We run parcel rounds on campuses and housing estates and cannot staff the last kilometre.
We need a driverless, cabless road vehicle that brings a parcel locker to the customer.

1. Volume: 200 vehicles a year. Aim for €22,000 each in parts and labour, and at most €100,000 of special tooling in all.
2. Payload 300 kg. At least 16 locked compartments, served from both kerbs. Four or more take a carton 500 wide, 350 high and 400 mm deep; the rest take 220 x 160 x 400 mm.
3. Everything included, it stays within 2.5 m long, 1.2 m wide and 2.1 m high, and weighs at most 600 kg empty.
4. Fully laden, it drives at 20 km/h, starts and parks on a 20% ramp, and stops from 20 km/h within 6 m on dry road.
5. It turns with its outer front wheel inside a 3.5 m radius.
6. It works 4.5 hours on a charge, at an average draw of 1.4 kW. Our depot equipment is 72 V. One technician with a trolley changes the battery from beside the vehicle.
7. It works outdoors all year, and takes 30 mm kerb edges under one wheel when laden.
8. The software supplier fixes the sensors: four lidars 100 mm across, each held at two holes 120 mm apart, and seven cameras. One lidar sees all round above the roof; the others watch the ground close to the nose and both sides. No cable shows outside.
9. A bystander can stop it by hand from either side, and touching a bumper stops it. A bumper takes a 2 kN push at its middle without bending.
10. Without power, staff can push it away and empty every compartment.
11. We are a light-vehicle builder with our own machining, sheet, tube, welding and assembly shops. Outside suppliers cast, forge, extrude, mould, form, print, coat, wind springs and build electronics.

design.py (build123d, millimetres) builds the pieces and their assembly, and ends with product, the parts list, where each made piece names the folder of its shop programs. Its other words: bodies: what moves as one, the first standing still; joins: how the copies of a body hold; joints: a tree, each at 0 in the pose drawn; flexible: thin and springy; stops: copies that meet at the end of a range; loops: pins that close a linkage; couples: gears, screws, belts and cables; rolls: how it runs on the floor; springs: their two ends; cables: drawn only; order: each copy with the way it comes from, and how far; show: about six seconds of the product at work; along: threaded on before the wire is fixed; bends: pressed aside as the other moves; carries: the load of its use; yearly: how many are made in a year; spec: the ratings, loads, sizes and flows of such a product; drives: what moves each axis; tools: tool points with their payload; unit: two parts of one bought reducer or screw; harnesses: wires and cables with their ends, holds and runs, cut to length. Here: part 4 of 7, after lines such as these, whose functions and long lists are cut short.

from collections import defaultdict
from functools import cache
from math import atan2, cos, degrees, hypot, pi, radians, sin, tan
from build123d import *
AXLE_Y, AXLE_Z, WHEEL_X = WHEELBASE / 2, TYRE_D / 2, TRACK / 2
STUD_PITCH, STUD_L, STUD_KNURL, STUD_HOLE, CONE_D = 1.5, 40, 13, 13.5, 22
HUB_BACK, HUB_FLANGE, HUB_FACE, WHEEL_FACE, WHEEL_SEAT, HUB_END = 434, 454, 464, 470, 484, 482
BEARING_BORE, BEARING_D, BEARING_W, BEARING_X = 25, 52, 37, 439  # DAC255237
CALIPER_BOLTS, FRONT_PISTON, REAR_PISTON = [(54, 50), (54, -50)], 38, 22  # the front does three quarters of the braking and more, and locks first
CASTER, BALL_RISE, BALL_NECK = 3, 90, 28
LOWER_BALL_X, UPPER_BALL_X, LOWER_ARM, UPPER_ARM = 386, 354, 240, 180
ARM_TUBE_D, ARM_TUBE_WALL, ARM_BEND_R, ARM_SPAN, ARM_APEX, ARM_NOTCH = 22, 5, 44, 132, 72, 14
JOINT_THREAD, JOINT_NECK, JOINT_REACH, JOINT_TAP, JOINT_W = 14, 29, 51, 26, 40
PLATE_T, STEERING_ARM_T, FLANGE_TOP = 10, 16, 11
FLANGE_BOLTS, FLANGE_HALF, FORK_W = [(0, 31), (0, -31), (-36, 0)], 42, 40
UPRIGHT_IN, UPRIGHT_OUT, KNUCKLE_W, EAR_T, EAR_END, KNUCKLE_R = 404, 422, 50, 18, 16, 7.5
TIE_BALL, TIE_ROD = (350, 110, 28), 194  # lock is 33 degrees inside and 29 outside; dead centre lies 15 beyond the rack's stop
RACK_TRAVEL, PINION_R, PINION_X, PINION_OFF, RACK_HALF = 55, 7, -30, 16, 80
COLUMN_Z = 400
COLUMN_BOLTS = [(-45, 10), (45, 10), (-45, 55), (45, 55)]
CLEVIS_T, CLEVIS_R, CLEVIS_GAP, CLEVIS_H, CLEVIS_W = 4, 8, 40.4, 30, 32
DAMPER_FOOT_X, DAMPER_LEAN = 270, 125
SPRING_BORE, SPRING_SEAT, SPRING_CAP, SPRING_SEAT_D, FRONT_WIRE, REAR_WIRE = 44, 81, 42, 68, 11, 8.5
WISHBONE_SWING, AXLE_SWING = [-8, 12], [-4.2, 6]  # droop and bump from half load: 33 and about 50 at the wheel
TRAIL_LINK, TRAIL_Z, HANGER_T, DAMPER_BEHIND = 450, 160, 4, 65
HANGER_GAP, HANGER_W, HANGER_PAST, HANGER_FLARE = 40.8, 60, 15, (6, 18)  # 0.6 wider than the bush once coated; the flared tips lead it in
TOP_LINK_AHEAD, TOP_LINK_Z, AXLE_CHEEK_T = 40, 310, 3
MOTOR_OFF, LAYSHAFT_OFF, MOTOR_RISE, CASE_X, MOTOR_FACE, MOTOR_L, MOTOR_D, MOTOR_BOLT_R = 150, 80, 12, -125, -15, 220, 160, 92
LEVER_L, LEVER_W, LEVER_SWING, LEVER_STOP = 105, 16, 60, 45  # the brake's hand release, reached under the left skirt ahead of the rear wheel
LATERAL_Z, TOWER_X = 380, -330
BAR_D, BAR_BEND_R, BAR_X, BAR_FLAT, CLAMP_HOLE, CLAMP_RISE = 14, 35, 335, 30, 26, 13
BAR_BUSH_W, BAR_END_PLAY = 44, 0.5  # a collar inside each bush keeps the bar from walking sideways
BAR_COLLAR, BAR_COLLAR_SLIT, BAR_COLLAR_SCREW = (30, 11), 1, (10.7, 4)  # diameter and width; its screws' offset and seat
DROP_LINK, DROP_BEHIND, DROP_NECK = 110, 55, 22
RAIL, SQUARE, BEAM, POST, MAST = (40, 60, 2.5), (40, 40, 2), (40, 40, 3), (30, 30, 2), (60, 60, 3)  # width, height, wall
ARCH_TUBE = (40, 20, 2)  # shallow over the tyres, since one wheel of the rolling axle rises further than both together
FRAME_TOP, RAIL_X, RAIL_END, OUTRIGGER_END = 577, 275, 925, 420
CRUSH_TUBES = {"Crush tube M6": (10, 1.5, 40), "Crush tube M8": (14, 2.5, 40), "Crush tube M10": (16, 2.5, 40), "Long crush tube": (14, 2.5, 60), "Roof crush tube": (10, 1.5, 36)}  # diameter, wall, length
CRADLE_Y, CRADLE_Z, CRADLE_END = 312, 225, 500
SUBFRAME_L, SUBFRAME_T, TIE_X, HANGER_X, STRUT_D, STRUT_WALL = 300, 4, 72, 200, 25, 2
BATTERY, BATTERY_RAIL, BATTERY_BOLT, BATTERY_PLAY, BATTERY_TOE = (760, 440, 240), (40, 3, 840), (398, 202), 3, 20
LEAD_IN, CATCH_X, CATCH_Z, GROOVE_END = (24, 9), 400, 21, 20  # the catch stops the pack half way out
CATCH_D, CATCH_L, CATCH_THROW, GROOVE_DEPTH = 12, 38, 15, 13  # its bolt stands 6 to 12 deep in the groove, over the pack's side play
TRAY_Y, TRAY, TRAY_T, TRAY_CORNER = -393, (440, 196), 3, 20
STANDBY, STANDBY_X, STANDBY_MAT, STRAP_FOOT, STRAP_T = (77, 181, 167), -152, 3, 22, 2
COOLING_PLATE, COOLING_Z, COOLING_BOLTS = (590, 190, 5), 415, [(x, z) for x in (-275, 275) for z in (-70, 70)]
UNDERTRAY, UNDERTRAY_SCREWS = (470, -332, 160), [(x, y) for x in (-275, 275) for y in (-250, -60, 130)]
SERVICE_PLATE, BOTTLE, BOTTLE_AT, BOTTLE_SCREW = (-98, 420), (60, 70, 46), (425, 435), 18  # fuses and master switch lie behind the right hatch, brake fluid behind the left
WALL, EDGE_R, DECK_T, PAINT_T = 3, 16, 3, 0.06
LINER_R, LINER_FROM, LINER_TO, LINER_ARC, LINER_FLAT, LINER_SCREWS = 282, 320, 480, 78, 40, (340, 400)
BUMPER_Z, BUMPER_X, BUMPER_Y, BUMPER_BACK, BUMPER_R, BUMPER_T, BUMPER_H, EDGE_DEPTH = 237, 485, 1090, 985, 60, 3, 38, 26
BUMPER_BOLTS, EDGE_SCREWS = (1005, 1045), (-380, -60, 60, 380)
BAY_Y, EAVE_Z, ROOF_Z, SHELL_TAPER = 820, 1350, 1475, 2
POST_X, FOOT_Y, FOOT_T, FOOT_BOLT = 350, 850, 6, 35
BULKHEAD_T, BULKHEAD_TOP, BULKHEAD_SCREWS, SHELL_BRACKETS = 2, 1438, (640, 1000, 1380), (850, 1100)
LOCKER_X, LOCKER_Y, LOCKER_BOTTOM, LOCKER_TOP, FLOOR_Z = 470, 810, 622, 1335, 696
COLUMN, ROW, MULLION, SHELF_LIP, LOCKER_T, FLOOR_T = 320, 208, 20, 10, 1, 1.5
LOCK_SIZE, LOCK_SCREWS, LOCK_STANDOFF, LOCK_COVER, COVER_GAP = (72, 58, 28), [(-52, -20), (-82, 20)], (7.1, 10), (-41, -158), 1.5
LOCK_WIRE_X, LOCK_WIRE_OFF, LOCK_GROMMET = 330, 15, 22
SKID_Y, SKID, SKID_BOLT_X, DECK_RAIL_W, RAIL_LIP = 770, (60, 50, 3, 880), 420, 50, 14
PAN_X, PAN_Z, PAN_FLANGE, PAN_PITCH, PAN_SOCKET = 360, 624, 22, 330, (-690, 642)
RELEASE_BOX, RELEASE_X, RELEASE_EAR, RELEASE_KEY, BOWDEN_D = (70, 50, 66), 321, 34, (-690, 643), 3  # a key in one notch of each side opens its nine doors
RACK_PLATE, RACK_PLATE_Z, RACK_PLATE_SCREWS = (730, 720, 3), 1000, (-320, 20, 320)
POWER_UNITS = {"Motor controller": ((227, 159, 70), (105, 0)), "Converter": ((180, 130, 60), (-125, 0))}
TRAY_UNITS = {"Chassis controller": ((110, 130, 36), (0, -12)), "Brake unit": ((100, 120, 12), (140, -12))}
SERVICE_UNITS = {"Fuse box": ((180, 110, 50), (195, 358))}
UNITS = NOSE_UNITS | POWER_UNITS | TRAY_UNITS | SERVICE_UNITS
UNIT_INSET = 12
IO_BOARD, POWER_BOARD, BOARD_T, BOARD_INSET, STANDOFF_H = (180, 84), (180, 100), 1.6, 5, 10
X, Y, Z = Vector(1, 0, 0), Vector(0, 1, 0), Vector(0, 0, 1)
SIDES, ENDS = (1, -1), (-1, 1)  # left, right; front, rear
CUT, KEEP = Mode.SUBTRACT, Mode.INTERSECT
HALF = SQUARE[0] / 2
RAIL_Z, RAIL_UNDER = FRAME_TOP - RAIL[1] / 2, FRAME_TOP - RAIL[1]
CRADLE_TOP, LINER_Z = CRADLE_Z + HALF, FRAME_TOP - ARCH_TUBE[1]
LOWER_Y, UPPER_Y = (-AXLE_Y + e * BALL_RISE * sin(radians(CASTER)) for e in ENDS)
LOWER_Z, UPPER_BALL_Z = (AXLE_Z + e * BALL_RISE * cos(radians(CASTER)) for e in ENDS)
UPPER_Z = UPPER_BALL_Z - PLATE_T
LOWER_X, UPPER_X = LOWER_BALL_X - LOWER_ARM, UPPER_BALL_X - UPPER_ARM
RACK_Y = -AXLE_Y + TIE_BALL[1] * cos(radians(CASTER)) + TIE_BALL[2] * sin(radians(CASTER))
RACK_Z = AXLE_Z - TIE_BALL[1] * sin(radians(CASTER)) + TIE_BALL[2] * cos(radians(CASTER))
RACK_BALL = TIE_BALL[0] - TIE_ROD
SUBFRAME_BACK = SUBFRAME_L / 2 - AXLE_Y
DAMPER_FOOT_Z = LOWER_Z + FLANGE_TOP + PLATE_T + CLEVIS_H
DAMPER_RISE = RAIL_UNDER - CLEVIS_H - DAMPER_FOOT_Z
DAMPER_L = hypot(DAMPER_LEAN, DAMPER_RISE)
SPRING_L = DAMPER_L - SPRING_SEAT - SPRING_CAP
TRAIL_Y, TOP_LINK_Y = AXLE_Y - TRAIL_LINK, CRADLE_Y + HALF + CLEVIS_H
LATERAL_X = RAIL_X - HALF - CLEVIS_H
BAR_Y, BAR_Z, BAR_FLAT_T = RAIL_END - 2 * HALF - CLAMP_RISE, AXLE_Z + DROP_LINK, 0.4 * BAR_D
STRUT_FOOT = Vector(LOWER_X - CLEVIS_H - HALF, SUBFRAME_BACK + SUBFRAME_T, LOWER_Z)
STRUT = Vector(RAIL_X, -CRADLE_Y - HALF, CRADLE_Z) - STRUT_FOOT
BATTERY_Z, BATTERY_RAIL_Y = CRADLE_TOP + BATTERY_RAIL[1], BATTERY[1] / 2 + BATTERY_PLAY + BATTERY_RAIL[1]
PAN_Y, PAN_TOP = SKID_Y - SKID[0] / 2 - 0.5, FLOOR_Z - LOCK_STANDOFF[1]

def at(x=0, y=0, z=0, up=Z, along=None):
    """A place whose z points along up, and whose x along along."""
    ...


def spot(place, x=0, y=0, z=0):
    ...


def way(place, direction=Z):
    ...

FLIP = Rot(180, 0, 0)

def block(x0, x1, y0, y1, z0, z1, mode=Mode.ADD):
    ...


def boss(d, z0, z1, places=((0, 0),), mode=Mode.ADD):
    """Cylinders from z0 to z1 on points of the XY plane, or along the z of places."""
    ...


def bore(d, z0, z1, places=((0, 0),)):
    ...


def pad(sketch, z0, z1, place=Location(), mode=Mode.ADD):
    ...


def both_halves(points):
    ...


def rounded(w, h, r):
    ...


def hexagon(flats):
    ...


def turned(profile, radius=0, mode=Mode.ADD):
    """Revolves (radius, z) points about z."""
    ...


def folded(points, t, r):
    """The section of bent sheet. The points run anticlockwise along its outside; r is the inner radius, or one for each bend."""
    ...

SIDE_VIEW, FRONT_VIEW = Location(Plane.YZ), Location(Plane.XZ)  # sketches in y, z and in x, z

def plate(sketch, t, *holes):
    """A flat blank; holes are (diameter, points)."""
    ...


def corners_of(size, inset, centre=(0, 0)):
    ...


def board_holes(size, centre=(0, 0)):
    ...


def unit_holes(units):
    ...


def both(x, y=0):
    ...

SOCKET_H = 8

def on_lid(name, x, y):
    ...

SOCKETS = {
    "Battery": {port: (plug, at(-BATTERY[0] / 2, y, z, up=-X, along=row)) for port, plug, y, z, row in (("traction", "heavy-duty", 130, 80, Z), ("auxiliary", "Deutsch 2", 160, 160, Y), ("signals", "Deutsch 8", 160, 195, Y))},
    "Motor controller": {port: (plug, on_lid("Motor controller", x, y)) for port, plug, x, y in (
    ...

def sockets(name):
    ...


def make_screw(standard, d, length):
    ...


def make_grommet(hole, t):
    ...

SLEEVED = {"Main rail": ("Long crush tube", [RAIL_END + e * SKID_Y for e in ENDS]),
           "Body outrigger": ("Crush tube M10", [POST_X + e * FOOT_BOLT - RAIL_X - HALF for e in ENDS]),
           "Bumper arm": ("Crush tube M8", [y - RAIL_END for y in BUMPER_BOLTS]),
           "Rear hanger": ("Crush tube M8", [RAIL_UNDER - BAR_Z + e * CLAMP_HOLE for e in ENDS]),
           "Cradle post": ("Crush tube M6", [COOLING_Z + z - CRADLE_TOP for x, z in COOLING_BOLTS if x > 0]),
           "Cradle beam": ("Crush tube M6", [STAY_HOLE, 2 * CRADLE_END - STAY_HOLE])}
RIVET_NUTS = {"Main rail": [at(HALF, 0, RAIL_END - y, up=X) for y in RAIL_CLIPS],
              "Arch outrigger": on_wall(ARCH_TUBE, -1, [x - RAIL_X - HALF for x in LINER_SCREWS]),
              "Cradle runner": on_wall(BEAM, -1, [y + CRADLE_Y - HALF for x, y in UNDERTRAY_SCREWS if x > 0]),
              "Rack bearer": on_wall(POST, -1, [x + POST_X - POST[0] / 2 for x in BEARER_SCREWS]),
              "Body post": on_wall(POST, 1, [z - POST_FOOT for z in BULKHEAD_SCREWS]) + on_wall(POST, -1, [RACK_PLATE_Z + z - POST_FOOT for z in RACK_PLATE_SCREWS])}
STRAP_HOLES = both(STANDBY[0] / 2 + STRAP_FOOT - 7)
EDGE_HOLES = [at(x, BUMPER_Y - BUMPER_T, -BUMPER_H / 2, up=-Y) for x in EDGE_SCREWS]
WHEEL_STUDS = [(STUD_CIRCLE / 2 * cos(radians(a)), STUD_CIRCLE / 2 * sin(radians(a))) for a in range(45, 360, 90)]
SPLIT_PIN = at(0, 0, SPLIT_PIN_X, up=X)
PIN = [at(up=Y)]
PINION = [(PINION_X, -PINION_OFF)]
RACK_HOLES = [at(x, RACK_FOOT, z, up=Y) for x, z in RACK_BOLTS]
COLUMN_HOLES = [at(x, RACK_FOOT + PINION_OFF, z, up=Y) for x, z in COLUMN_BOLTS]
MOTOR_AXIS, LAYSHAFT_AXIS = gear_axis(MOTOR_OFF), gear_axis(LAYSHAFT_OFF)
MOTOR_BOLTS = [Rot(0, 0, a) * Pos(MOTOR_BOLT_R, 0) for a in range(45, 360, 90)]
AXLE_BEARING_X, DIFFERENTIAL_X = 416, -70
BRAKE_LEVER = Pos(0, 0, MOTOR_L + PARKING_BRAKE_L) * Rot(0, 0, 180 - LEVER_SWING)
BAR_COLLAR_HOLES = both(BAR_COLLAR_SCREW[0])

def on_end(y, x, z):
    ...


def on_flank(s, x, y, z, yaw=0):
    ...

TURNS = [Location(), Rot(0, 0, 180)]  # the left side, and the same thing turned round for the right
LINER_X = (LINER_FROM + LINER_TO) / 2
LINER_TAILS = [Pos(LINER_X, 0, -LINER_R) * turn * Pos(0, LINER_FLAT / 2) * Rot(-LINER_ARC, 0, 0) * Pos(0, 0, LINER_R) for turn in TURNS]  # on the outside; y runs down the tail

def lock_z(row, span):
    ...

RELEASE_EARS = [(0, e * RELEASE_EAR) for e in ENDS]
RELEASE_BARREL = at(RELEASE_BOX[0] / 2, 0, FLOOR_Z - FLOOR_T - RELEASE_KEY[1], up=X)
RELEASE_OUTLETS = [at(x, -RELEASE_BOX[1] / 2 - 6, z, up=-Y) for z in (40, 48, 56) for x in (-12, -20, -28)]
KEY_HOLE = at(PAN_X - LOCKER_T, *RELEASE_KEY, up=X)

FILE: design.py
def make_release_box():
    """Hangs under the floor inside the pan; z points down. The barrel's drum draws the cables of nine locks."""
    w, h, depth = RELEASE_BOX
    with BuildPart() as box:
        pad(rounded(w, h, 3), 0, depth)
        pad(rounded(16, 2 * RELEASE_EAR + 16, 7), 0, LOCK_STANDOFF[1] + 0.5)
        boss(6, -8, 0, RELEASE_OUTLETS)
        bore(LOCK_STANDOFF[0] + 0.5, 0, LOCK_STANDOFF[1] - FLOOR_T, RELEASE_EARS)
        bore(4.5, 0, depth, RELEASE_EARS)
        bore(14.1, -30, 0, [RELEASE_BARREL])
    return box.part


def make_release_barrel():
    with BuildPart() as barrel:
        boss(14, -30, 0)
        block(-1, 1, -4, 4, -20, 0, CUT)  # keyway
    return barrel.part


def make_key_plug():
    with BuildPart() as plug:
        add(make_grommet(LOCK_GROMMET, LOCKER_T))
        boss(LOCK_GROMMET, LOCKER_T, LOCKER_T + 2)
    return plug.part


def make_blind_standoff():
    """Its closed head lies flush in the next cell's wall."""
    with BuildPart() as standoff:
        boss(LOCK_STANDOFF[0], 0, LOCK_STANDOFF[1])
        bore(4, 3, LOCK_STANDOFF[1])
    return standoff.part


def make_security_screw():
    with BuildPart() as screw:
        add(make_screw("ISO7380", 4, 25))
        boss(1, 0, 2)  # the pin in its socket
    return screw.part


def lock_cover(span):
    """Closes in a lock, its plug and the wires that pass, as high as the cell's mouth. Drawn in its lock's place."""
    (front, back), top = LOCK_COVER, LOCK_SIZE[2] + LOCKER_T
    half = lock_z(0, span) - FLOOR_Z - COVER_GAP
    with BuildPart() as cover:
        pad(folded([(front, 0.5), (front, top), (back, top), (back, 0.5)], LOCKER_T, LOCKER_T), -half, half, FRONT_VIEW)
        block(front - 3, front, -LOCK_SIZE[1] / 2 - 0.5, LOCK_SIZE[1] / 2 + 0.5, 0, top, CUT)
        bore(4.5, 0, top, LOCK_SCREWS)
    return cover.part


def make_small_lock_cover():
    return lock_cover(1)


def make_large_lock_cover():
    return lock_cover(2)


PAN_SCREWS = [(0, k * PAN_PITCH) for k in range(-2, 3)]
PAN_FLANGES = [Pos(s * (PAN_X + PAN_FLANGE / 2 + 1), 0, FLOOR_Z - FLOOR_T) * FLIP for s in SIDES]
LOCKER_SOCKET = at(LOCKER_T - PAN_X, *PAN_SOCKET, up=-X)


def make_locker_pan():
    """Closes in the boards and wires under the floor. Its ends lap the skids, and its corner reliefs drain it."""
    t, relief = LOCKER_T, 2 * LOCKER_T + 0.5
    with BuildPart() as pan:
        pad(folded(both_halves([(-PAN_X, PAN_TOP - 10), (-PAN_X, PAN_Z)]), t, t), relief - PAN_Y, PAN_Y - relief, FRONT_VIEW)
        pad(folded(both_halves([(-PAN_Y, PAN_TOP), (-PAN_Y, PAN_Z)]), t, t), relief - PAN_X, PAN_X - relief, SIDE_VIEW)
        for s, turn in zip(SIDES, TURNS):
            pad(folded([(PAN_X + PAN_FLANGE, PAN_TOP), (PAN_X - t, PAN_TOP), (PAN_X - t, PAN_TOP - 10)], t, t), relief - PAN_Y, PAN_Y - relief, turn * FRONT_VIEW)
            block(-PAN_X, PAN_X, s * PAN_Y, s * (PAN_Y - t), PAN_Z + 2 * relief, PAN_TOP)
            pad(rounded(LOCK_GROMMET + 6, SKID[1] + LOCK_GROMMET + 6, 4), -PAN_Y, t - PAN_Y, turn * FRONT_VIEW * Pos(LOCK_WIRE_X, FLOOR_Z - FLOOR_T), CUT)
        bore(5, 0, LOCK_STANDOFF[1], [flange * Pos(*p) for flange in PAN_FLANGES for p in PAN_SCREWS])
        bore(16.2, 0, t, [LOCKER_SOCKET])
        bore(LOCK_GROMMET, 0, t, [turn * KEY_HOLE for turn in TURNS])
    return pan.part


def make_pan_gasket():
    """Foam tape 12 thick, which the standoffs let the pan squeeze by 29%. It is drawn squeezed"""
    return plate(rounded(PAN_FLANGE - 4, 2 * PAN_Y - 6, 1), LOCK_STANDOFF[1] - FLOOR_T + 0.5, (8, PAN_SCREWS))


def make_locker_socket():
    with BuildPart() as socket_:  # M12, L-coded, IEC 61076-2-111
        pad(hexagon(19), -8, 0)
        boss(16, 0, 12)
    return socket_.part


# ---- Electrical units

def unit(name):
    """A boxed unit on z = 0 with four tapped holes underneath, and its sockets."""
    w, h, depth = UNITS[name][0]
    with BuildPart() as box:
        pad(rounded(w, h, 5), 0, depth)
        if name == "Computer":
            with Locations((0, 0, depth)), GridLocations(12, 0, int(w / 12) - 2, 1):
                Box(7, h, 20, mode=CUT)  # cooling fins
        sockets(name)
        bore(5, 0, 10, corners_of((w, h), UNIT_INSET))
    return box.part


BRAKE_AXIS, BRAKE_STROKE = at(0, 0, 44, up=-Y), 25


def make_brake_unit():
    with BuildPart() as brake:
        add(unit("Brake unit"))
        block(-34, 34, 10, 100, 10, 82)  # ball screw and gears
        boss(62, -104, -4, [at(0, 0, 110, up=-Y)])  # motor
        boss(36, -10, 76, [BRAKE_AXIS])  # tandem master cylinder
        block(-12, 12, -60, 10, 10, 40)
        block(-24, 24, -36, -12, 30, 58)  # proportioning valve of the rear circuit
        pad(rounded(50, 58, 10), 72, 112, Pos(0, -40))  # divided tank
        boss(14, 56, 72, [(0, -22), (0, -58)])
        bore(19.1, -70, BRAKE_STROKE, [BRAKE_AXIS])  # rear circuit
        bore(19.1, 46, 72, [BRAKE_AXIS])
        bore(3, -24, SOCKET_H, [SOCKETS["Brake unit"][e, s][1] for e in ENDS for s in SIDES])
    return brake.part


def make_brake_plunger():
    with BuildPart() as plunger:
        boss(19, -70, 0, [BRAKE_AXIS])
    return plunger.part


BOTTLE_OUTLET = at(BOTTLE[0] / 2 + SOCKET_H, 8 - BOTTLE[1] / 2, BOTTLE[2] / 2, up=X)


def make_brake_bottle():
    w, h, depth = BOTTLE
    with BuildPart() as bottle:
        pad(rounded(w, h, 8), 0, depth)
        boss(38, 0, 18, [at(0, h / 2, depth / 2, up=Y)])  # filler cap
        boss(12, -14, 0, [BOTTLE_OUTLET])
        bore(5, 0, 10, both(BOTTLE_SCREW))
    return bottle.part


MASTER_SWITCH = on_lid("Fuse box", -52, 0)


def make_fuse_box():
    with BuildPart() as box:
        add(unit("Fuse box"))
        pad(rounded(96, 94, 6), 0, 8, on_lid("Fuse box", 34, 0))  # lid over the fuses
        bore(20.1, -14, 0, [MASTER_SWITCH])
    return box.part


def make_master_switch():
    with BuildPart() as knob:
        boss(20, -14, 0)
        boss(52, 0, 6)
        pad(rounded(14, 52, 5), 6, 22)
    return knob.part


BATTERY_BOLTS = [(BATTERY_BOLT[0], e * BATTERY_BOLT[1]) for e in ENDS]


def make_battery():
    length, w, h = BATTERY
    with BuildPart() as pack:
        pad(rounded(length, w, 10), 0, h)
        pad(rounded(length + 4, w + 4, 12), h - 24, h - 4)  # rim of the lid
        for e in ENDS:
            block(-length / 2 - BATTERY_TOE, BATTERY_BOLT[0] + 14, e * BATTERY_BOLT[1] - 14, e * BATTERY_BOLT[1] + 14, 0, 4)  # short toes at one end, bolted feet at the other: it fits one way only
            pad(folded([(0, -60), (40, -60), (40, 60), (0, 60)], 10, 6), 120, 136, Pos(length / 2, e * 125))  # handles
        boss(52, 0, 26, [at(length / 2, y, 185, up=X) for y in (-45, 45)])  # service switch, charging socket
        sockets("Battery")
        bore(10, 0, 4, BATTERY_BOLTS)
        block(GROOVE_END, length / 2, w / 2 - GROOVE_DEPTH, w / 2, CATCH_Z - 10, CATCH_Z + 10, CUT)  # groove for the catch
    return pack.part


STANDBY_POLES = [(20, 70), (20, 42)]


def make_standby_battery():
    with BuildPart() as block_12v:
        pad(rounded(*STANDBY[:2], 4), 0, STANDBY[2])
        fillet(block_12v.edges().group_by(Axis.Z)[-1], 3)
        boss(14, STANDBY[2], STANDBY[2] + SOCKET_H, STANDBY_POLES)
        boss(6, STANDBY[2], STANDBY[2] + SOCKET_H + 10, STANDBY_POLES)
    return block_12v.part


def make_battery_mat():
    return plate(rounded(*STANDBY[:2], 4), STANDBY_MAT)


def make_battery_clamp():
    t, w, end, h = STRAP_T, STANDBY[0] / 2 + 0.3, STANDBY[1] / 2 + 0.3 + STRAP_T, STANDBY[2] + STANDBY_MAT
    with BuildPart() as clamp:
        pad(folded([(w + t, 10), (w + t, h + t), (w - 24, h + t)], t, t), -15, 15, FRONT_VIEW)
        pad(folded([(w, 10), (w, 0), (w + STRAP_FOOT + 2, 0)], t, t), -15, 15, FRONT_VIEW)
        pad(folded([(w - 20, -end), (w + t, -end), (w + t, end), (w - 20, end)], t, t), 30, 60)
        bore(6, 0, t, STRAP_HOLES[:1])
    return clamp.part


def make_horn():
    with BuildPart() as horn:
        pad(rounded(22, 80, 8), 0, 3, Pos(0, -30))
        boss(48, 3, 22, [(0, -65)])
        boss(80, 22, 32, [(0, -65)])
        chamfer(horn.edges().group_by(Axis.Z)[-1], 5)
        bore(9, 0, 3)
    return horn.part


def make_antenna():
    with BuildPart() as antenna:
        turned([(0, 0), (32, 0), (32, 14), (24, 22), (0, 24)])
    return antenna.part


def board(size):
    return plate(rounded(*size, 2), BOARD_T, (3.2, board_holes(size)))


def make_io_board():
    return board(IO_BOARD)


def make_power_board():
    return board(POWER_BOARD)


# ---- Where each copy sits, what holds it, and when it goes in

SCREWS = {f"{kind} M{d}x{length}": (standard, d, length) for kind, standard, sizes in (
    ("Button screw", "ISO7380", [(3, 6), (4, 6), (4, 8), (4, 12), (4, 16), (5, 8), (5, 10), (5, 12), (5, 16), (6, 20)]),
    ("Cap screw", "ISO4762", [(4, 12), (5, 16), (5, 50), (6, 50), (6, 55), (8, 16), (8, 20), (8, 55), (8, 80), (10, 20)]),
    ("Bolt", "ISO4017", [(6, 10), (8, 16), (10, 65)])) for d, length in sizes}
SCREWS["Tapping screw"] = ("TAPPING", 4.8, 16)
# Screws without a lock nut get thread lock; beside plastics, which it would crack, they have a nylon patch.
LOCKED = {name: f"{name}, thread lock" for name in ("Cap screw M4x12", "Cap screw M8x16", "Cap screw M8x20", "Cap screw M10x20", "Bolt M6x10", "Bolt M8x16")}
LOCKED |= {name: f"{name}, locking patch" for name in SCREWS if name.startswith(("Button screw", "Cap screw M5"))}
PLACES, BODIES, WHERE = defaultdict(list), defaultdict(list, frame=[]), {}
JOINS, JOINTS, STOP_PAIRS, LOOPS, SPRINGS, BENDS, CORDS, ORDER = [], [], [], [], [], [], [], []
SIDE_NAME, END_NAME = dict(zip(SIDES, ("left", "right"))), dict(zip(ENDS, ("front", "rear")))


def xyz(v):
    return [round(c, 4) + 0.0 for c in v]


def fit(piece, place, body="frame", **joins):
    """One more copy of a piece; joins are weld=, glue=, press= with the copies that it is joined to."""
    PLACES[piece].append(place)
    name = f"{piece}-{len(PLACES[piece])}"
    BODIES[body].append(name)
    WHERE[name] = place
    JOINS.extend([name, other, how] for how, others in joins.items() for other in ([others] if isinstance(others, str) else others))
    return name


def put(names, side=None, travel=60, **more):
    step = {"put": [names] if isinstance(names, str) else list(names), **more}
    return [step if side is None else {**step, "from": xyz(side), "travel": travel}]


def group(name, steps, side=None, travel=60, **more):
    return [{"group": name, "steps": steps}, *put("@" + name, side, travel, **more)]


def step_of(copy, steps):
    for k, step in enumerate(steps):
        found = (steps, k) if copy in step.get("put", ()) else step_of(copy, step.get("steps", ()))
        if found:
            return found


def insert(new, after, order=ORDER):
    steps, k = step_of(after, order)
    steps[k + 1:k + 1] = new


def along_own(names, travel):
    """Steps for copies that come in along their own z."""
    ways = defaultdict(list)
    for name in names:
        ways[tuple(xyz(way(WHERE[name])))].append(name)
    return [step for side, alike in ways.items() for step in put(alike, side, travel)]


def singly(steps, *onward):
    """The same steps a copy at a time, each led on through these moves once it is clear of its seat."""
    return [{"put": [name], "path": [xyz(Vector(*step["from"]) * step["travel"]), *map(xyz, onward)]} for step in steps for name in step["put"]]


def screw(piece, places, body="frame"):
    return along_own([fit(LOCKED.get(piece, piece), p, body) for p in places], SCREWS[piece][2] + 1)


def nuts(d, places, body="frame"):
    return along_own([fit(f"Lock nut M{d}", p, body) for p in places], 1.5 * d + 4)


def bolt(piece, places, grip, body="frame"):
    return screw(piece, places, body) + nuts(SCREWS[piece][1], [p * Pos(0, 0, -grip) * FLIP for p in places], body)


def over(place, points, z=0):
    return [place * Pos(*p, z) for p in points]


def under(place, points, z=0):
    return [place * Pos(*p, z) * FLIP for p in points]


def rivet_nuts(member):
    return along_own([fit("Rivet nut", p * q, crimp=f"{member}-{k + 1}") for k, p in enumerate(PLACES[member]) for q in RIVET_NUTS[member]], 15)


def with_clinch_nuts(piece, place, seats, side, travel, **joins):
    """A sheet piece that gets its nuts on the press before it goes in."""
    sheet = fit(piece, place, **joins)
    return group(f"{sheet.lower()} with nuts", put(sheet) + along_own([fit("Clinch nut", place * p, press=sheet) for p in seats], 5), side, travel)


def pin(eyes, body="frame", grip=None):
    """Bolts through clevises, along the y of these places."""
    grip = grip or CLEVIS_GAP + 2 * (AXLE_CHEEK_T if body == "rear axle" else CLEVIS_T)
    return bolt("Bolt M10x65", [p * at(0, grip / 2, 0, up=Y) for p in eyes], grip, body)


def clevis(eye, to, body="frame"):
    return put(fit("Clevis", eye * Pos(0, 0, -CLEVIS_H), body, weld=to), way(eye), 20)


def joint(name, kind, on, place, axis=Z, **more):
    JOINTS.append({"name": name, "type": kind, "on": on, "moves": name, "at": xyz(place.position), "axis": xyz(way(place, axis)), **more})


def stop(name, value, *between):
    STOP_PAIRS.append({"joint": name, "at": value, "between": list(between)})


def leaning(foot, lean):
    """A damper's place: z toward its upper eye, which lies lean away and higher; y along its pins."""
    return at(*foot, up=lean * DAMPER_LEAN + Z * DAMPER_RISE, along=lean * DAMPER_RISE - Z * DAMPER_LEAN)

ARM_EYES = {(s, level): [at(s * x, y + e * ARM_SPAN / 2, z, up=X * s, along=Z * (-s * e)) for e in ENDS] for s in SIDES
            for level, (x, y, z) in (("lower", (LOWER_X, LOWER_Y, LOWER_Z)), ("upper", (UPPER_X, UPPER_Y, UPPER_Z)))}
DAMPERS = {(-1, s): leaning((s * DAMPER_FOOT_X, LOWER_Y, DAMPER_FOOT_Z), X * -s) for s in SIDES} | {(1, s): leaning((s * RAIL_X, AXLE_Y + DAMPER_BEHIND, DAMPER_FOOT_Z), Y) for s in SIDES}
FOOT_EYES = {k: at(*p.position, along=X if k[0] < 0 else Y * -k[1]) for k, p in DAMPERS.items()}
HEAD_EYES = {k: at(*spot(p, z=DAMPER_L), up=-Z, along=X if k[0] < 0 else Y * k[1]) for k, p in DAMPERS.items()}
TRAIL_EYES = {s: [at(s * RAIL_X, y, TRAIL_Z, up=Y * -e, along=Z * (-e * s)) for e, y in zip(ENDS, (TRAIL_Y, AXLE_Y))] for s in SIDES}
TOP_EYES = [at(-RAIL_X, y, TOP_LINK_Z, up=Y * -e, along=Z * e) for e, y in zip(ENDS, (TOP_LINK_Y, AXLE_Y - TOP_LINK_AHEAD))]
LATERAL_EYES = [at(LATERAL_X, AXLE_Y, LATERAL_Z, up=-X, along=Z), at(TOWER_X, AXLE_Y, LATERAL_Z, up=X, along=-Z)]
CASTERED, REAR_AXLE = Pos(0, -AXLE_Y, AXLE_Z) * Rot(-CASTER, 0, 0), Pos(0, AXLE_Y, AXLE_Z)
HUBS = {(e, s): axle * at(up=X * s, along=-Y) for e, axle in zip(ENDS, (CASTERED, REAR_AXLE)) for s in SIDES}
END_TURNS = dict(zip(ENDS, TURNS[::-1]))
TRAY_AT, COOLING_AT, NOSE_PLATE = Pos(0, TRAY_Y, CRADLE_TOP), on_end(CRADLE_Y - HALF - COOLING_PLATE[2], 0, COOLING_Z), on_end(-FOOT_Y, 0, RACK_PLATE_Z)
BULKHEADS = {e: on_end(e * (BAY_Y - BULKHEAD_T), 0, 0) for e in ENDS}
SERVICE_AT, BOTTLE_SEAT = on_flank(-1, BATTERY_RAIL[2] / 2, 0, 0), at(BOTTLE_AT[0], HALF - CRADLE_Y, BOTTLE_AT[1], up=Y, along=-X)


def liner_stays(e, toward, z, on):
    """The stays at one end of both liners of an axle, welded on a face at height z."""
    root = LINER_TAILS[0].position
    y = e * AXLE_Y + toward * (root.Y + (LINER_Z + root.Z - z) / tan(radians(LINER_ARC)))
    return put([fit("Liner stay", at(s * LINER_X, y, z, along=Y * toward), weld=on) for s in SIDES], Z, 20)


def weld_frame():
    rails = [fit("Main rail", at(s * RAIL_X, RAIL_END, RAIL_Z, up=-Y, along=X * s)) for s in SIDES]
    members = [fit("Cross member", at(HALF - RAIL_X, y, RAIL_Z, up=X), weld=rails) for y in (HALF - RAIL_END, LOWER_Y, RAIL_END - HALF)]
    steps = put(rails[0]) + put(members, -X) + put(rails[1], -X)
    for s, rail in zip(SIDES, rails):
        steps += put([fit(piece, at(s * (RAIL_X + HALF), e * y, FRAME_TOP - section[1] / 2, up=X * s, along=Y * s), weld=rail)
                      for piece, y, section in (("Body outrigger", FOOT_Y, SQUARE), ("Arch outrigger", AXLE_Y, ARCH_TUBE)) for e in ENDS], X * s)
        steps += clevis(HEAD_EYES[-1, s], members[1]) + clevis(HEAD_EYES[1, s], rail)
    beams = []
    for e in ENDS:
        posts = [fit("Cradle post", Pos(s * RAIL_X, e * CRADLE_Y, CRADLE_TOP), weld=rail) for s, rail in zip(SIDES, rails)]
        beams.append(fit("Cradle beam", at(-CRADLE_END, e * CRADLE_Y, CRADLE_Z, up=X), weld=posts))
        steps += put(posts, -Z) + put(beams[-1], -Z) + liner_stays(e, -e, CRADLE_TOP, beams[-1])
    runners, sills = ([fit(piece, at(s * x, HALF - CRADLE_Y, CRADLE_Z, up=Y, along=-X), weld=beams) for s in SIDES] for piece, x in (("Cradle runner", RAIL_X), ("Sill", CRADLE_END - HALF)))
    steps += put(runners + sills, -Z) + put([fit("Arm hanger", Pos(s * RAIL_X, TRAIL_Y, CRADLE_Z - HALF) * FLIP, weld=runner) for s, runner in zip(SIDES, runners)], -Z)
    angles = [fit(f"{END_NAME[e].title()} battery rail", Pos(0, e * BATTERY_RAIL_Y, CRADLE_TOP), weld=runners) for e in ENDS]
    for angle, (x, y) in zip(angles, BATTERY_BOLTS):
        steps += put(angle, Z) + put(fit("Weld nut", Pos(x, y, CRADLE_TOP) * FLIP, weld=angle), -Z, 10)
        steps += put(fit("Battery stop", Pos(-BATTERY[0] / 2 - BATTERY_TOE, y + PLATE_T / 2, BATTERY_Z) * FRONT_VIEW, weld=angle), Z)
    seat = at(CATCH_X, BATTERY_RAIL_Y, BATTERY_Z + CATCH_Z, up=Y)
    catch = [fit("Battery catch", seat, weld=angles[1]), fit("Catch bolt", seat, "battery catch")]
    joint("battery catch", "slide", "frame", seat, range=[0, CATCH_THROW])  # a spring inside the catch returns it
    for value in (0, CATCH_THROW):
        stop("battery catch", value, *catch)
    steps += put(catch, path=[xyz(Y * (CATCH_THROW + 1)), xyz(Z * 60)]) + put(fit("Service plate", SERVICE_AT, weld=["Liner stay-2", angles[0]]), Z) + put(fit("Bottle bracket", BOTTLE_SEAT, weld="Cradle post-1"), Y) + clevis(TOP_EYES[0], posts[1])
    plates = [fit("Subframe plate", Pos(0, y) * FRONT_VIEW, weld=rails) for y in (SUBFRAME_BACK + SUBFRAME_T, SUBFRAME_BACK - SUBFRAME_L)]
    ties = [fit("Subframe tie", at(s * TIE_X, SUBFRAME_BACK + SUBFRAME_T, CRADLE_Z, up=Y), weld=[plates[0], beams[0]]) for s in SIDES]
    steps += put(plates, -Z) + put(ties, -Z) + put(fit("Equipment tray", TRAY_AT, weld=ties + beams[:1]), Z)
    for s in SIDES:
        run = Vector(s * STRUT.X, STRUT.Y, STRUT.Z).normalized()
        steps += put(fit("Subframe strut", at(s * STRUT_FOOT.X, STRUT_FOOT.Y, STRUT_FOOT.Z, up=run, along=Y - run * run.Y), weld=[plates[0], beams[0]]), -Z)
    for (s, _), eyes in ARM_EYES.items():
        x, _, z = eyes[0].position
        beam = fit("Pivot beam", at(x - s * (CLEVIS_H + HALF), SUBFRAME_BACK, z, up=-Y), weld=plates)
        steps += put(beam, X * s, 100) + clevis(eyes[0], beam) + clevis(eyes[1], beam)
    for e, member in zip(ENDS, members[::2]):
        for s in SIDES:
            hanger = fit("Bumper hanger" if e < 0 else "Rear hanger", at(s * HANGER_X, e * (RAIL_END - HALF), RAIL_UNDER, up=-Z), weld=member)
            steps += put(hanger, -Z) + put(fit("Bumper arm", at(s * HANGER_X, e * RAIL_END, BUMPER_Z - BUMPER_T - HALF, up=Y * e), weld=hanger), Y * e)
    post = fit("Lateral post", at(RAIL_X, AXLE_Y, RAIL_UNDER, up=-Z), weld=rails[0])
    for member, (sleeve, stations) in SLEEVED.items():
        steps += along_own([fit(sleeve, p * at(0, 0, z, up=Y), weld=f"{member}-{k + 1}") for k, p in enumerate(PLACES[member]) for z in stations], CRUSH_TUBES[sleeve][2] + 2)
    return group("frame", steps + put(post, -Z) + clevis(LATERAL_EYES[0], post)) + rivet_nuts("Main rail") + rivet_nuts("Arch outrigger") + rivet_nuts("Cradle runner")


def fit_steering():
    gear = Pos(0, RACK_Y, RACK_Z)
    shaft = gear * Pos(*PINION[0])
    column = shaft * Pos(0, 0, COLUMN_Z - RACK_Z)
    rods = {s: gear * at(s * RACK_BALL, up=X * s) for s in SIDES}
    parts = [fit("Rack housing", gear), fit("Rack", gear * SIDE_VIEW, "rack"), fit("Pinion", shaft, "pinion"), *[fit("Tie rod", p, f"{SIDE_NAME[s]} tie rod") for s, p in rods.items()]]
    joint("rack", "slide", "frame", gear, X, range=[-RACK_TRAVEL, RACK_TRAVEL])
    joint("pinion", "hinge", "frame", shaft)
    for s in SIDES:
        stop("rack", s * RACK_TRAVEL, *parts[:2])
        joint(f"{SIDE_NAME[s]} tie rod", "ball", "rack", rods[s])
        parts.append(fit("Rack bellows", gear * at(up=X * s)))
    steps = put(parts, path=[[0, -5, 0], [0, 0, -42], [900, 0, 0]]) + singly(screw("Cap screw M8x16", [gear * p * Pos(0, 0, SUBFRAME_T) for p in RACK_HOLES]))
    steps += along_own([fit("Thin nut M12", p * Pos(0, 0, TIE_ROD - 56), f"{SIDE_NAME[s]} tie rod") for s, p in rods.items()], 40)
    steps += put(fit("Universal joint", shaft * Pos(0, 0, 52), "pinion"), Z, 30)
    steps += put([fit("Steering motor", column), fit("Steering output", column * Rot(0, 0, 90), "pinion")], path=[[0, 0, 22], [0, -3, 0], [72, 0, 0], [0, 0, -48], [600, 0, 0]])
    return steps + screw("Cap screw M8x16", [column * p * Pos(0, 0, SUBFRAME_T) for p in COLUMN_HOLES])


def coil_over(e, s, arm, side):
    place, name = DAMPERS[e, s], f"{SIDE_NAME[s]} {END_NAME[e]} damper"
    parts = [fit("Damper body", place, name), fit(f"{END_NAME[e].title()} damper rod", place, name + " rod"), fit("Damper bush", FOOT_EYES[e, s], arm)]
    spring = fit(f"{END_NAME[e].title()} spring", place * Pos(0, 0, SPRING_SEAT), name)
    joint(name, "ball", arm, place, Y)
    joint(name + " rod", "slide", name, place)
    sprung, swing = (arm, WISHBONE_SWING) if e < 0 else (f"{SIDE_NAME[s]} trailing link.turn", AXLE_SWING)
    for end in swing:
        stop(sprung, end, *parts[:2])
    LOOPS.append({"between": ["frame", name + " rod"], "type": "ball", "at": xyz(spot(place, z=DAMPER_L))})
    SPRINGS.append({"copy": spring, "from": [name, xyz(spot(place, z=SPRING_SEAT))], "to": [name + " rod", xyz(spot(place, z=SPRING_SEAT + SPRING_L))]})
    steps = put(parts) + put(spring, way(place), 270) + put([fit("Spring cap", place, name + " rod"), fit("Damper bush", HEAD_EYES[e, s])], way(place), 30)
    return group(name, steps, side, 200) + pin([FOOT_EYES[e, s]], arm)


def wishbone_steps(s, level):
    e, eyes, body = (1 if level == "upper" else -1), ARM_EYES[s, level], f"{SIDE_NAME[s]} {level} wishbone"
    pivot = at(*(eyes[0].position + eyes[1].position) / 2, along=X * s)
    stud = CASTERED * at(s * (UPPER_BALL_X if e > 0 else LOWER_BALL_X), 0, e * BALL_RISE, up=Z * -e)
    ball = at(*stud.position, up=Z * -e, along=X * s)
    seat = at(*stud.position, along=X * s) * Pos(0, 0, FLANGE_TOP - PLATE_T * (e > 0))
    arm = fit(f"{level.title()} wishbone", pivot, body)
    top = fit(f"{level.title()} plate", seat, body, weld=arm)
    steps = put(arm) + put(top, Z) + (clevis(FOOT_EYES[-1, s], top, body) if e < 0 else [])
    if e < 0:
        steps += bushed_eyes([eye * PIN[0] for eye in eyes], arm, body, X * -s)
    else:
        steps += [step for k, eye in enumerate(eyes, 1) for step in joint_end(eye, body, "frame", f"{body} joint {k}")]
    steps += put([fit("Ball joint", ball, body), fit("Ball stud", stud, f"{SIDE_NAME[s]} knuckle")], X * s) + screw("Cap screw M8x20", under(seat, FLANGE_BOLTS, -PLATE_T), body)
    joint(body, "hinge", "frame", pivot, -Y, **({"range": WISHBONE_SWING} if e < 0 else {}))
    if e < 0:
        joint(f"{SIDE_NAME[s]} knuckle", "ball", body, stud, Vector(s * (UPPER_BALL_X - LOWER_BALL_X), 0, 2 * BALL_RISE).normalized())
    else:
        LOOPS.append({"between": [body, f"{SIDE_NAME[s]} knuckle"], "type": "ball", "at": xyz(stud.position)})
    return group(body, steps, way(stud, -Z), 70) + nuts(12, [stud * Pos(0, 0, BALL_NECK + EAR_T)], f"{SIDE_NAME[s]} knuckle")


def bushed_eyes(pins, arm, body, side):
    eyes = [fit("Wishbone eye", p, body, weld=arm) for p in pins]
    halves = [fit("Wishbone bush", WHERE[eye] * turn, body, press=eye) for eye in eyes for turn in (Location(), FLIP)]
    return put(eyes, side, 20) + along_own(halves, 20) + along_own([fit("Bush core", p) for p in pins], JOINT_W + 2)


def joint_end(eye, body, on, name):
    steps = put([fit("Joint end", eye, body), fit("Joint bush", eye, on)]) + put(fit("Thin nut M14", eye * Pos(0, 0, JOINT_NECK - 7), body), way(eye), 35)
    return group(name, steps, way(eye, -Z), 30)


def axle_link(piece, name, eyes, side, **more):
    """A link from the frame to the rear axle, with a spherical bush at each end."""
    steps = put(fit(piece, eyes[0] * Pos(0, 0, JOINT_NECK), name))
    for eye, on in zip(eyes, ("frame", "rear axle")):
        steps += joint_end(eye, name, on, f"{name} joint on {on}")
    joint(name, "ball", "frame", Pos(eyes[0].position), X if piece != "Lateral rod" else Y, **more)
    if name == "left trailing link":
        joint("rear axle", "ball", name, eyes[1], Y)
    else:
        LOOPS.append({"between": [name, "rear axle"], "type": "ball", "at": xyz(eyes[1].position)})
    return group(name, steps, side, 50) + pin(eyes[1:], "rear axle")


def brake_steps(e, s, carrier):
    hub, wheel = HUBS[e, s], f"{SIDE_NAME[s]} {END_NAME[e]} wheel"
    joint(wheel, "hinge", carrier, Pos(s * WHEEL_X, e * AXLE_Y, AXLE_Z), X)
    return put(fit("Brake disc", hub, wheel), X * s) + put(fit(f"{END_NAME[e].title()} brake caliper", hub, carrier), way(hub, X), 50) + screw("Cap screw M10x20", under(hub, CALIPER_BOLTS, UPRIGHT_OUT - 10), carrier)


def fit_front_corner(s):
    side, hub, out = SIDE_NAME[s], HUBS[-1, s], X * s
    body, wheel = f"{side} knuckle", f"{side} front wheel"
    knuckle = fit(f"{side.title()} knuckle", CASTERED, body)
    steps = put(knuckle) + put(fit("Stub axle", hub, body, press=knuckle), -out, 100) + wishbone_steps(s, "lower") + wishbone_steps(s, "upper")
    stud = CASTERED * at(s * TIE_BALL[0], *TIE_BALL[1:], up=-Z)
    steps += put([fit("Tie rod end", at(*stud.position, up=-Z, along=out), f"{side} tie rod"), fit("Tie rod stud", stud, body)], path=[xyz(way(stud, Z * -(STEERING_ARM_T + 18))), [0, 80, 0]])
    steps += nuts(12, [stud * Pos(0, 0, BALL_NECK + STEERING_ARM_T)], body)
    LOOPS.append({"between": [f"{side} tie rod", body], "type": "ball", "at": xyz(stud.position)})
    steps += put(fit("Hub spacer", hub, body), out, 80)
    shell_ = fit("Hub", hub, wheel)
    inner = put(shell_) + put([fit("Hub bearing outer ring", hub, wheel, press=shell_), fit("Hub bearing inner ring", hub, body)], -out) + put(fit("Circlip", hub, wheel), -out, 15)
    steps += group(f"{side} hub", inner + put([fit("Wheel stud", p, wheel, press=shell_) for p in over(hub, WHEEL_STUDS, HUB_FLANGE)], -out, STUD_L), out, 80)
    steps += put(fit("Hub washer", hub * Pos(0, 0, BEARING_X + BEARING_W), body), out, 30) + put(fit("Hub nut", hub * Pos(0, 0, BEARING_X + BEARING_W + 3), body), out, 30)
    steps += along_own([fit("Split pin", hub * SPLIT_PIN, body)], 36)
    steps += brake_steps(-1, s, body) + coil_over(-1, s, f"{side} lower wishbone", -out)
    return group(f"{side} front corner", steps, out, 300) + singly(pin(ARM_EYES[s, "lower"] + ARM_EYES[s, "upper"] + [HEAD_EYES[-1, s]]))


def fit_rear_axle():
    body, motor = "rear axle", REAR_AXLE * MOTOR_AXIS * Pos(0, 0, MOTOR_FACE)
    links = [step for s in SIDES for step in axle_link("Trailing link", f"{SIDE_NAME[s]} trailing link", TRAIL_EYES[s], -Z, range={"turn": AXLE_SWING})] + axle_link("Top link", "top link", TOP_EYES, Z)
    joint("layshaft", "hinge", body, REAR_AXLE * LAYSHAFT_AXIS)
    joint("motor rotor", "hinge", body, motor)
    steps = put([fit("Axle housing", REAR_AXLE, body), fit("Differential", REAR_AXLE * at(DIFFERENTIAL_X, up=X), "left rear wheel"), fit("Layshaft", REAR_AXLE * LAYSHAFT_AXIS, "layshaft"), fit("Input shaft", REAR_AXLE * MOTOR_AXIS, "motor rotor"),
                 *[fit(piece, HUBS[1, s], f"{SIDE_NAME[s]} rear wheel" if turns else body) for s in SIDES
                   for piece, turns in ((f"{SIDE_NAME[s].title()} half shaft", 1), ("Axle bearing inner ring", 1), ("Axle bearing outer ring", 0), ("Axle seal", 0))]])
    release = [fit("Motor stator", motor, body), fit("Brake release lever", motor * BRAKE_LEVER, "brake release")]
    joint("brake release", "hinge", body, motor * BRAKE_LEVER, range=[0, LEVER_SWING], holds_by=release)  # the brake's springs hold its cam in a notch at each end
    for value in (0, LEVER_SWING):
        stop("brake release", value, *release)
    steps += put([*release, fit("Motor rotor", motor, "motor rotor")], path=[[30, 0, 0], [0, -200, 0]]) + screw("Cap screw M8x20", [motor * p * Pos(0, 0, 10) for p in MOTOR_BOLTS], body)
    for s in SIDES:
        steps += brake_steps(1, s, body) + coil_over(1, s, body, Y)
    steps = group(body, steps + links, -Z, 400) + singly(pin([TRAIL_EYES[s][0] for s in SIDES], grip=HANGER_GAP + 2 * HANGER_T), Y * -50, Z * -60) + pin([TOP_EYES[0], *(HEAD_EYES[1, s] for s in SIDES)])
    return steps + axle_link("Lateral rod", "lateral rod", LATERAL_EYES, Z) + pin(LATERAL_EYES[:1])


def fit_stabiliser():
    """The bar turns in two bushes on the frame, and twists when one wheel rises alone."""
    place, seats = Pos(0, BAR_Y, BAR_Z) * TURNS[1], [at(s * HANGER_X, BAR_Y + CLAMP_RISE, BAR_Z, up=-Y, along=Z) for s in SIDES]
    bar = fit("Stabiliser bar", place, "stabiliser")
    joint("stabiliser", "hinge", "frame", place, X)
    joint("stabiliser twist", "hinge", "stabiliser", place, X, flexes=bar)
    steps = put([fit("Bar seat", p) for p in seats], -Y, 20) + put(bar, -Y, 30) + put([fit("Bar clamp", p) for p in seats], -Y, 30)
    steps += bolt("Cap screw M8x55", [q for p in seats for q in over(p, both(CLAMP_HOLE), 3)], 3 + 2 * HALF)
    collars = [at(s * (HANGER_X - (BAR_BUSH_W + BAR_COLLAR[1]) / 2 - BAR_END_PLAY), BAR_Y, BAR_Z, up=-Y, along=Z) for s in SIDES]
    steps += put([fit("Bar collar", p * FLIP, "stabiliser", clamp=bar) for p in collars], Y, 20) + put([fit("Bar collar cap", p, "stabiliser", clamp=bar) for p in collars], -Y, 20)
    return steps + screw("Cap screw M4x12", [q for p in collars for q in over(p, BAR_COLLAR_HOLES, BAR_COLLAR_SCREW[1])], "stabiliser")


def fit_drop_links():
    steps = []
    for s, end in zip(SIDES, ("stabiliser", "stabiliser twist")):
        name, foot = f"{SIDE_NAME[s]} drop link", at(s * (BAR_X + BAR_FLAT_T / 2 + DROP_NECK), AXLE_Y + DROP_BEHIND, AXLE_Z, up=X * -s, along=Y * -s)
        studs = {"rear axle": foot, end: foot * Pos(0, DROP_LINK)}
        steps += put([fit("Drop link", foot, name), *(fit("Drop link stud", p, on) for on, p in studs.items())], X * s, 25)
        steps += [step for on, p in studs.items() for step in singly(nuts(10, [p * Pos(0, 0, DROP_NECK + BAR_FLAT_T)], on), Z * 30)]
        joint(name, "ball", "rear axle", foot)
        LOOPS.append({"between": [name, end], "type": "ball", "at": xyz(studs[end].position)})
    return steps


def fit_units(units, place, t, more={}):
    steps = []
    for name, (size, centre) in units.items():
        seat = place * Pos(*centre, t)
        steps += put([fit(name, seat), *[fit(piece, seat * p, body) for piece, body, p in more.get(name, [])]], way(place), 40)
    return steps + screw("Button screw M5x12", under(place, unit_holes(units)))


def fit_power():
    steps = fit_units(TRAY_UNITS, TRAY_AT, TRAY_T, {"Brake unit": [("Brake plunger", "brake plunger", Location())]})
    joint("brake plunger", "slide", "frame", WHERE["Brake unit-1"] * BRAKE_AXIS, range=[0, BRAKE_STROKE])
    for value in (0, BRAKE_STROKE):
        stop("brake plunger", value, "Brake plunger-1", "Brake unit-1")
    standby = TRAY_AT * Pos(STANDBY_X, 0, TRAY_T)
    steps += put(fit("Battery mat", standby, glue="Equipment tray-1"), Z) + put(fit("Standby battery", standby * Pos(0, 0, STANDBY_MAT)), Z)
    steps += put([fit("Battery clamp", standby * t) for t in TURNS], Z, 180) + screw("Button screw M5x8", over(standby, STRAP_HOLES, STRAP_T))
    steps += fit_units(SERVICE_UNITS, SERVICE_AT, TRAY_T, {"Fuse box": [("Master switch", "master switch", MASTER_SWITCH)]})
    joint("master switch", "hinge", "frame", WHERE["Master switch-1"], holds_by=["Fuse box-1", "Master switch-1"])  # detents inside hold it at on and off
    steps += put(fit("Brake fluid bottle", BOTTLE_SEAT * Pos(0, 0, TRAY_T)), Y) + screw("Button screw M5x12", under(BOTTLE_SEAT, both(BOTTLE_SCREW)))
    steps += group("power plate", put(fit("Cooling plate", COOLING_AT)) + fit_units(POWER_UNITS, COOLING_AT, COOLING_PLATE[2]), -Y, 120)
    steps += singly(bolt("Cap screw M6x55", under(COOLING_AT, COOLING_BOLTS), COOLING_PLATE[2] + 2 * HALF))
    horn = on_end(SUBFRAME_BACK - SUBFRAME_L - SUBFRAME_T, PINION_X + COLUMN_BOLTS[0][0], COLUMN_Z + COLUMN_BOLTS[0][1])
    return steps + put(fit("Horn", horn), -Y, 30) + bolt("Cap screw M8x20", [horn * Pos(0, 0, 3)], 3 + SUBFRAME_T)


def fit_battery():
    """The pack goes in once the chassis is wired."""
    pack = Pos(0, 0, BATTERY_Z)
    return put(fit("Battery", pack), X, 950, aside={"Catch bolt-1": [0, CATCH_THROW, 0]}) + screw("Bolt M8x16", over(pack, BATTERY_BOLTS, 4))


def fit_undertray():
    tray = Pos(0, 0, CRADLE_Z - HALF - WALL)
    return put(fit("Undertray", tray), -Z) + screw("Button screw M5x16", under(tray, UNDERTRAY_SCREWS))


def fit_bumper(e):
    seat = END_TURNS[e] * Pos(0, 0, BUMPER_Z - BUMPER_T)
    top = fit("Bumper plate", seat)
    steps = put(top) + put(fit("Bumper rim", seat, weld=top), -Z) + liner_stays(e, e, BUMPER_Z, top)
    steps += put(fit("Contact edge", seat), Y * e, 150) + screw("Button screw M5x12", [seat * p for p in EDGE_HOLES])
    return group(f"{END_NAME[e]} bumper", steps, Z) + bolt("Cap screw M8x55", over(seat, [p for y in BUMPER_BOLTS for p in both(HANGER_X, y)], BUMPER_T), BUMPER_T + 2 * HALF)


def fit_board(piece, size, place, sheet):
    holes = board_holes(size)
    steps = put([fit("Standoff", p, press=sheet) for p in over(place, holes)], way(place, -Z), 15)
    return steps + put(fit(piece, place * Pos(0, 0, STANDOFF_H)), way(place), 30) + screw("Button screw M3x6", over(place, holes, STANDOFF_H + BOARD_T))


def grommets(piece, places, sheet):
    return along_own([fit(piece, p, snap=sheet) for p in places], 12)
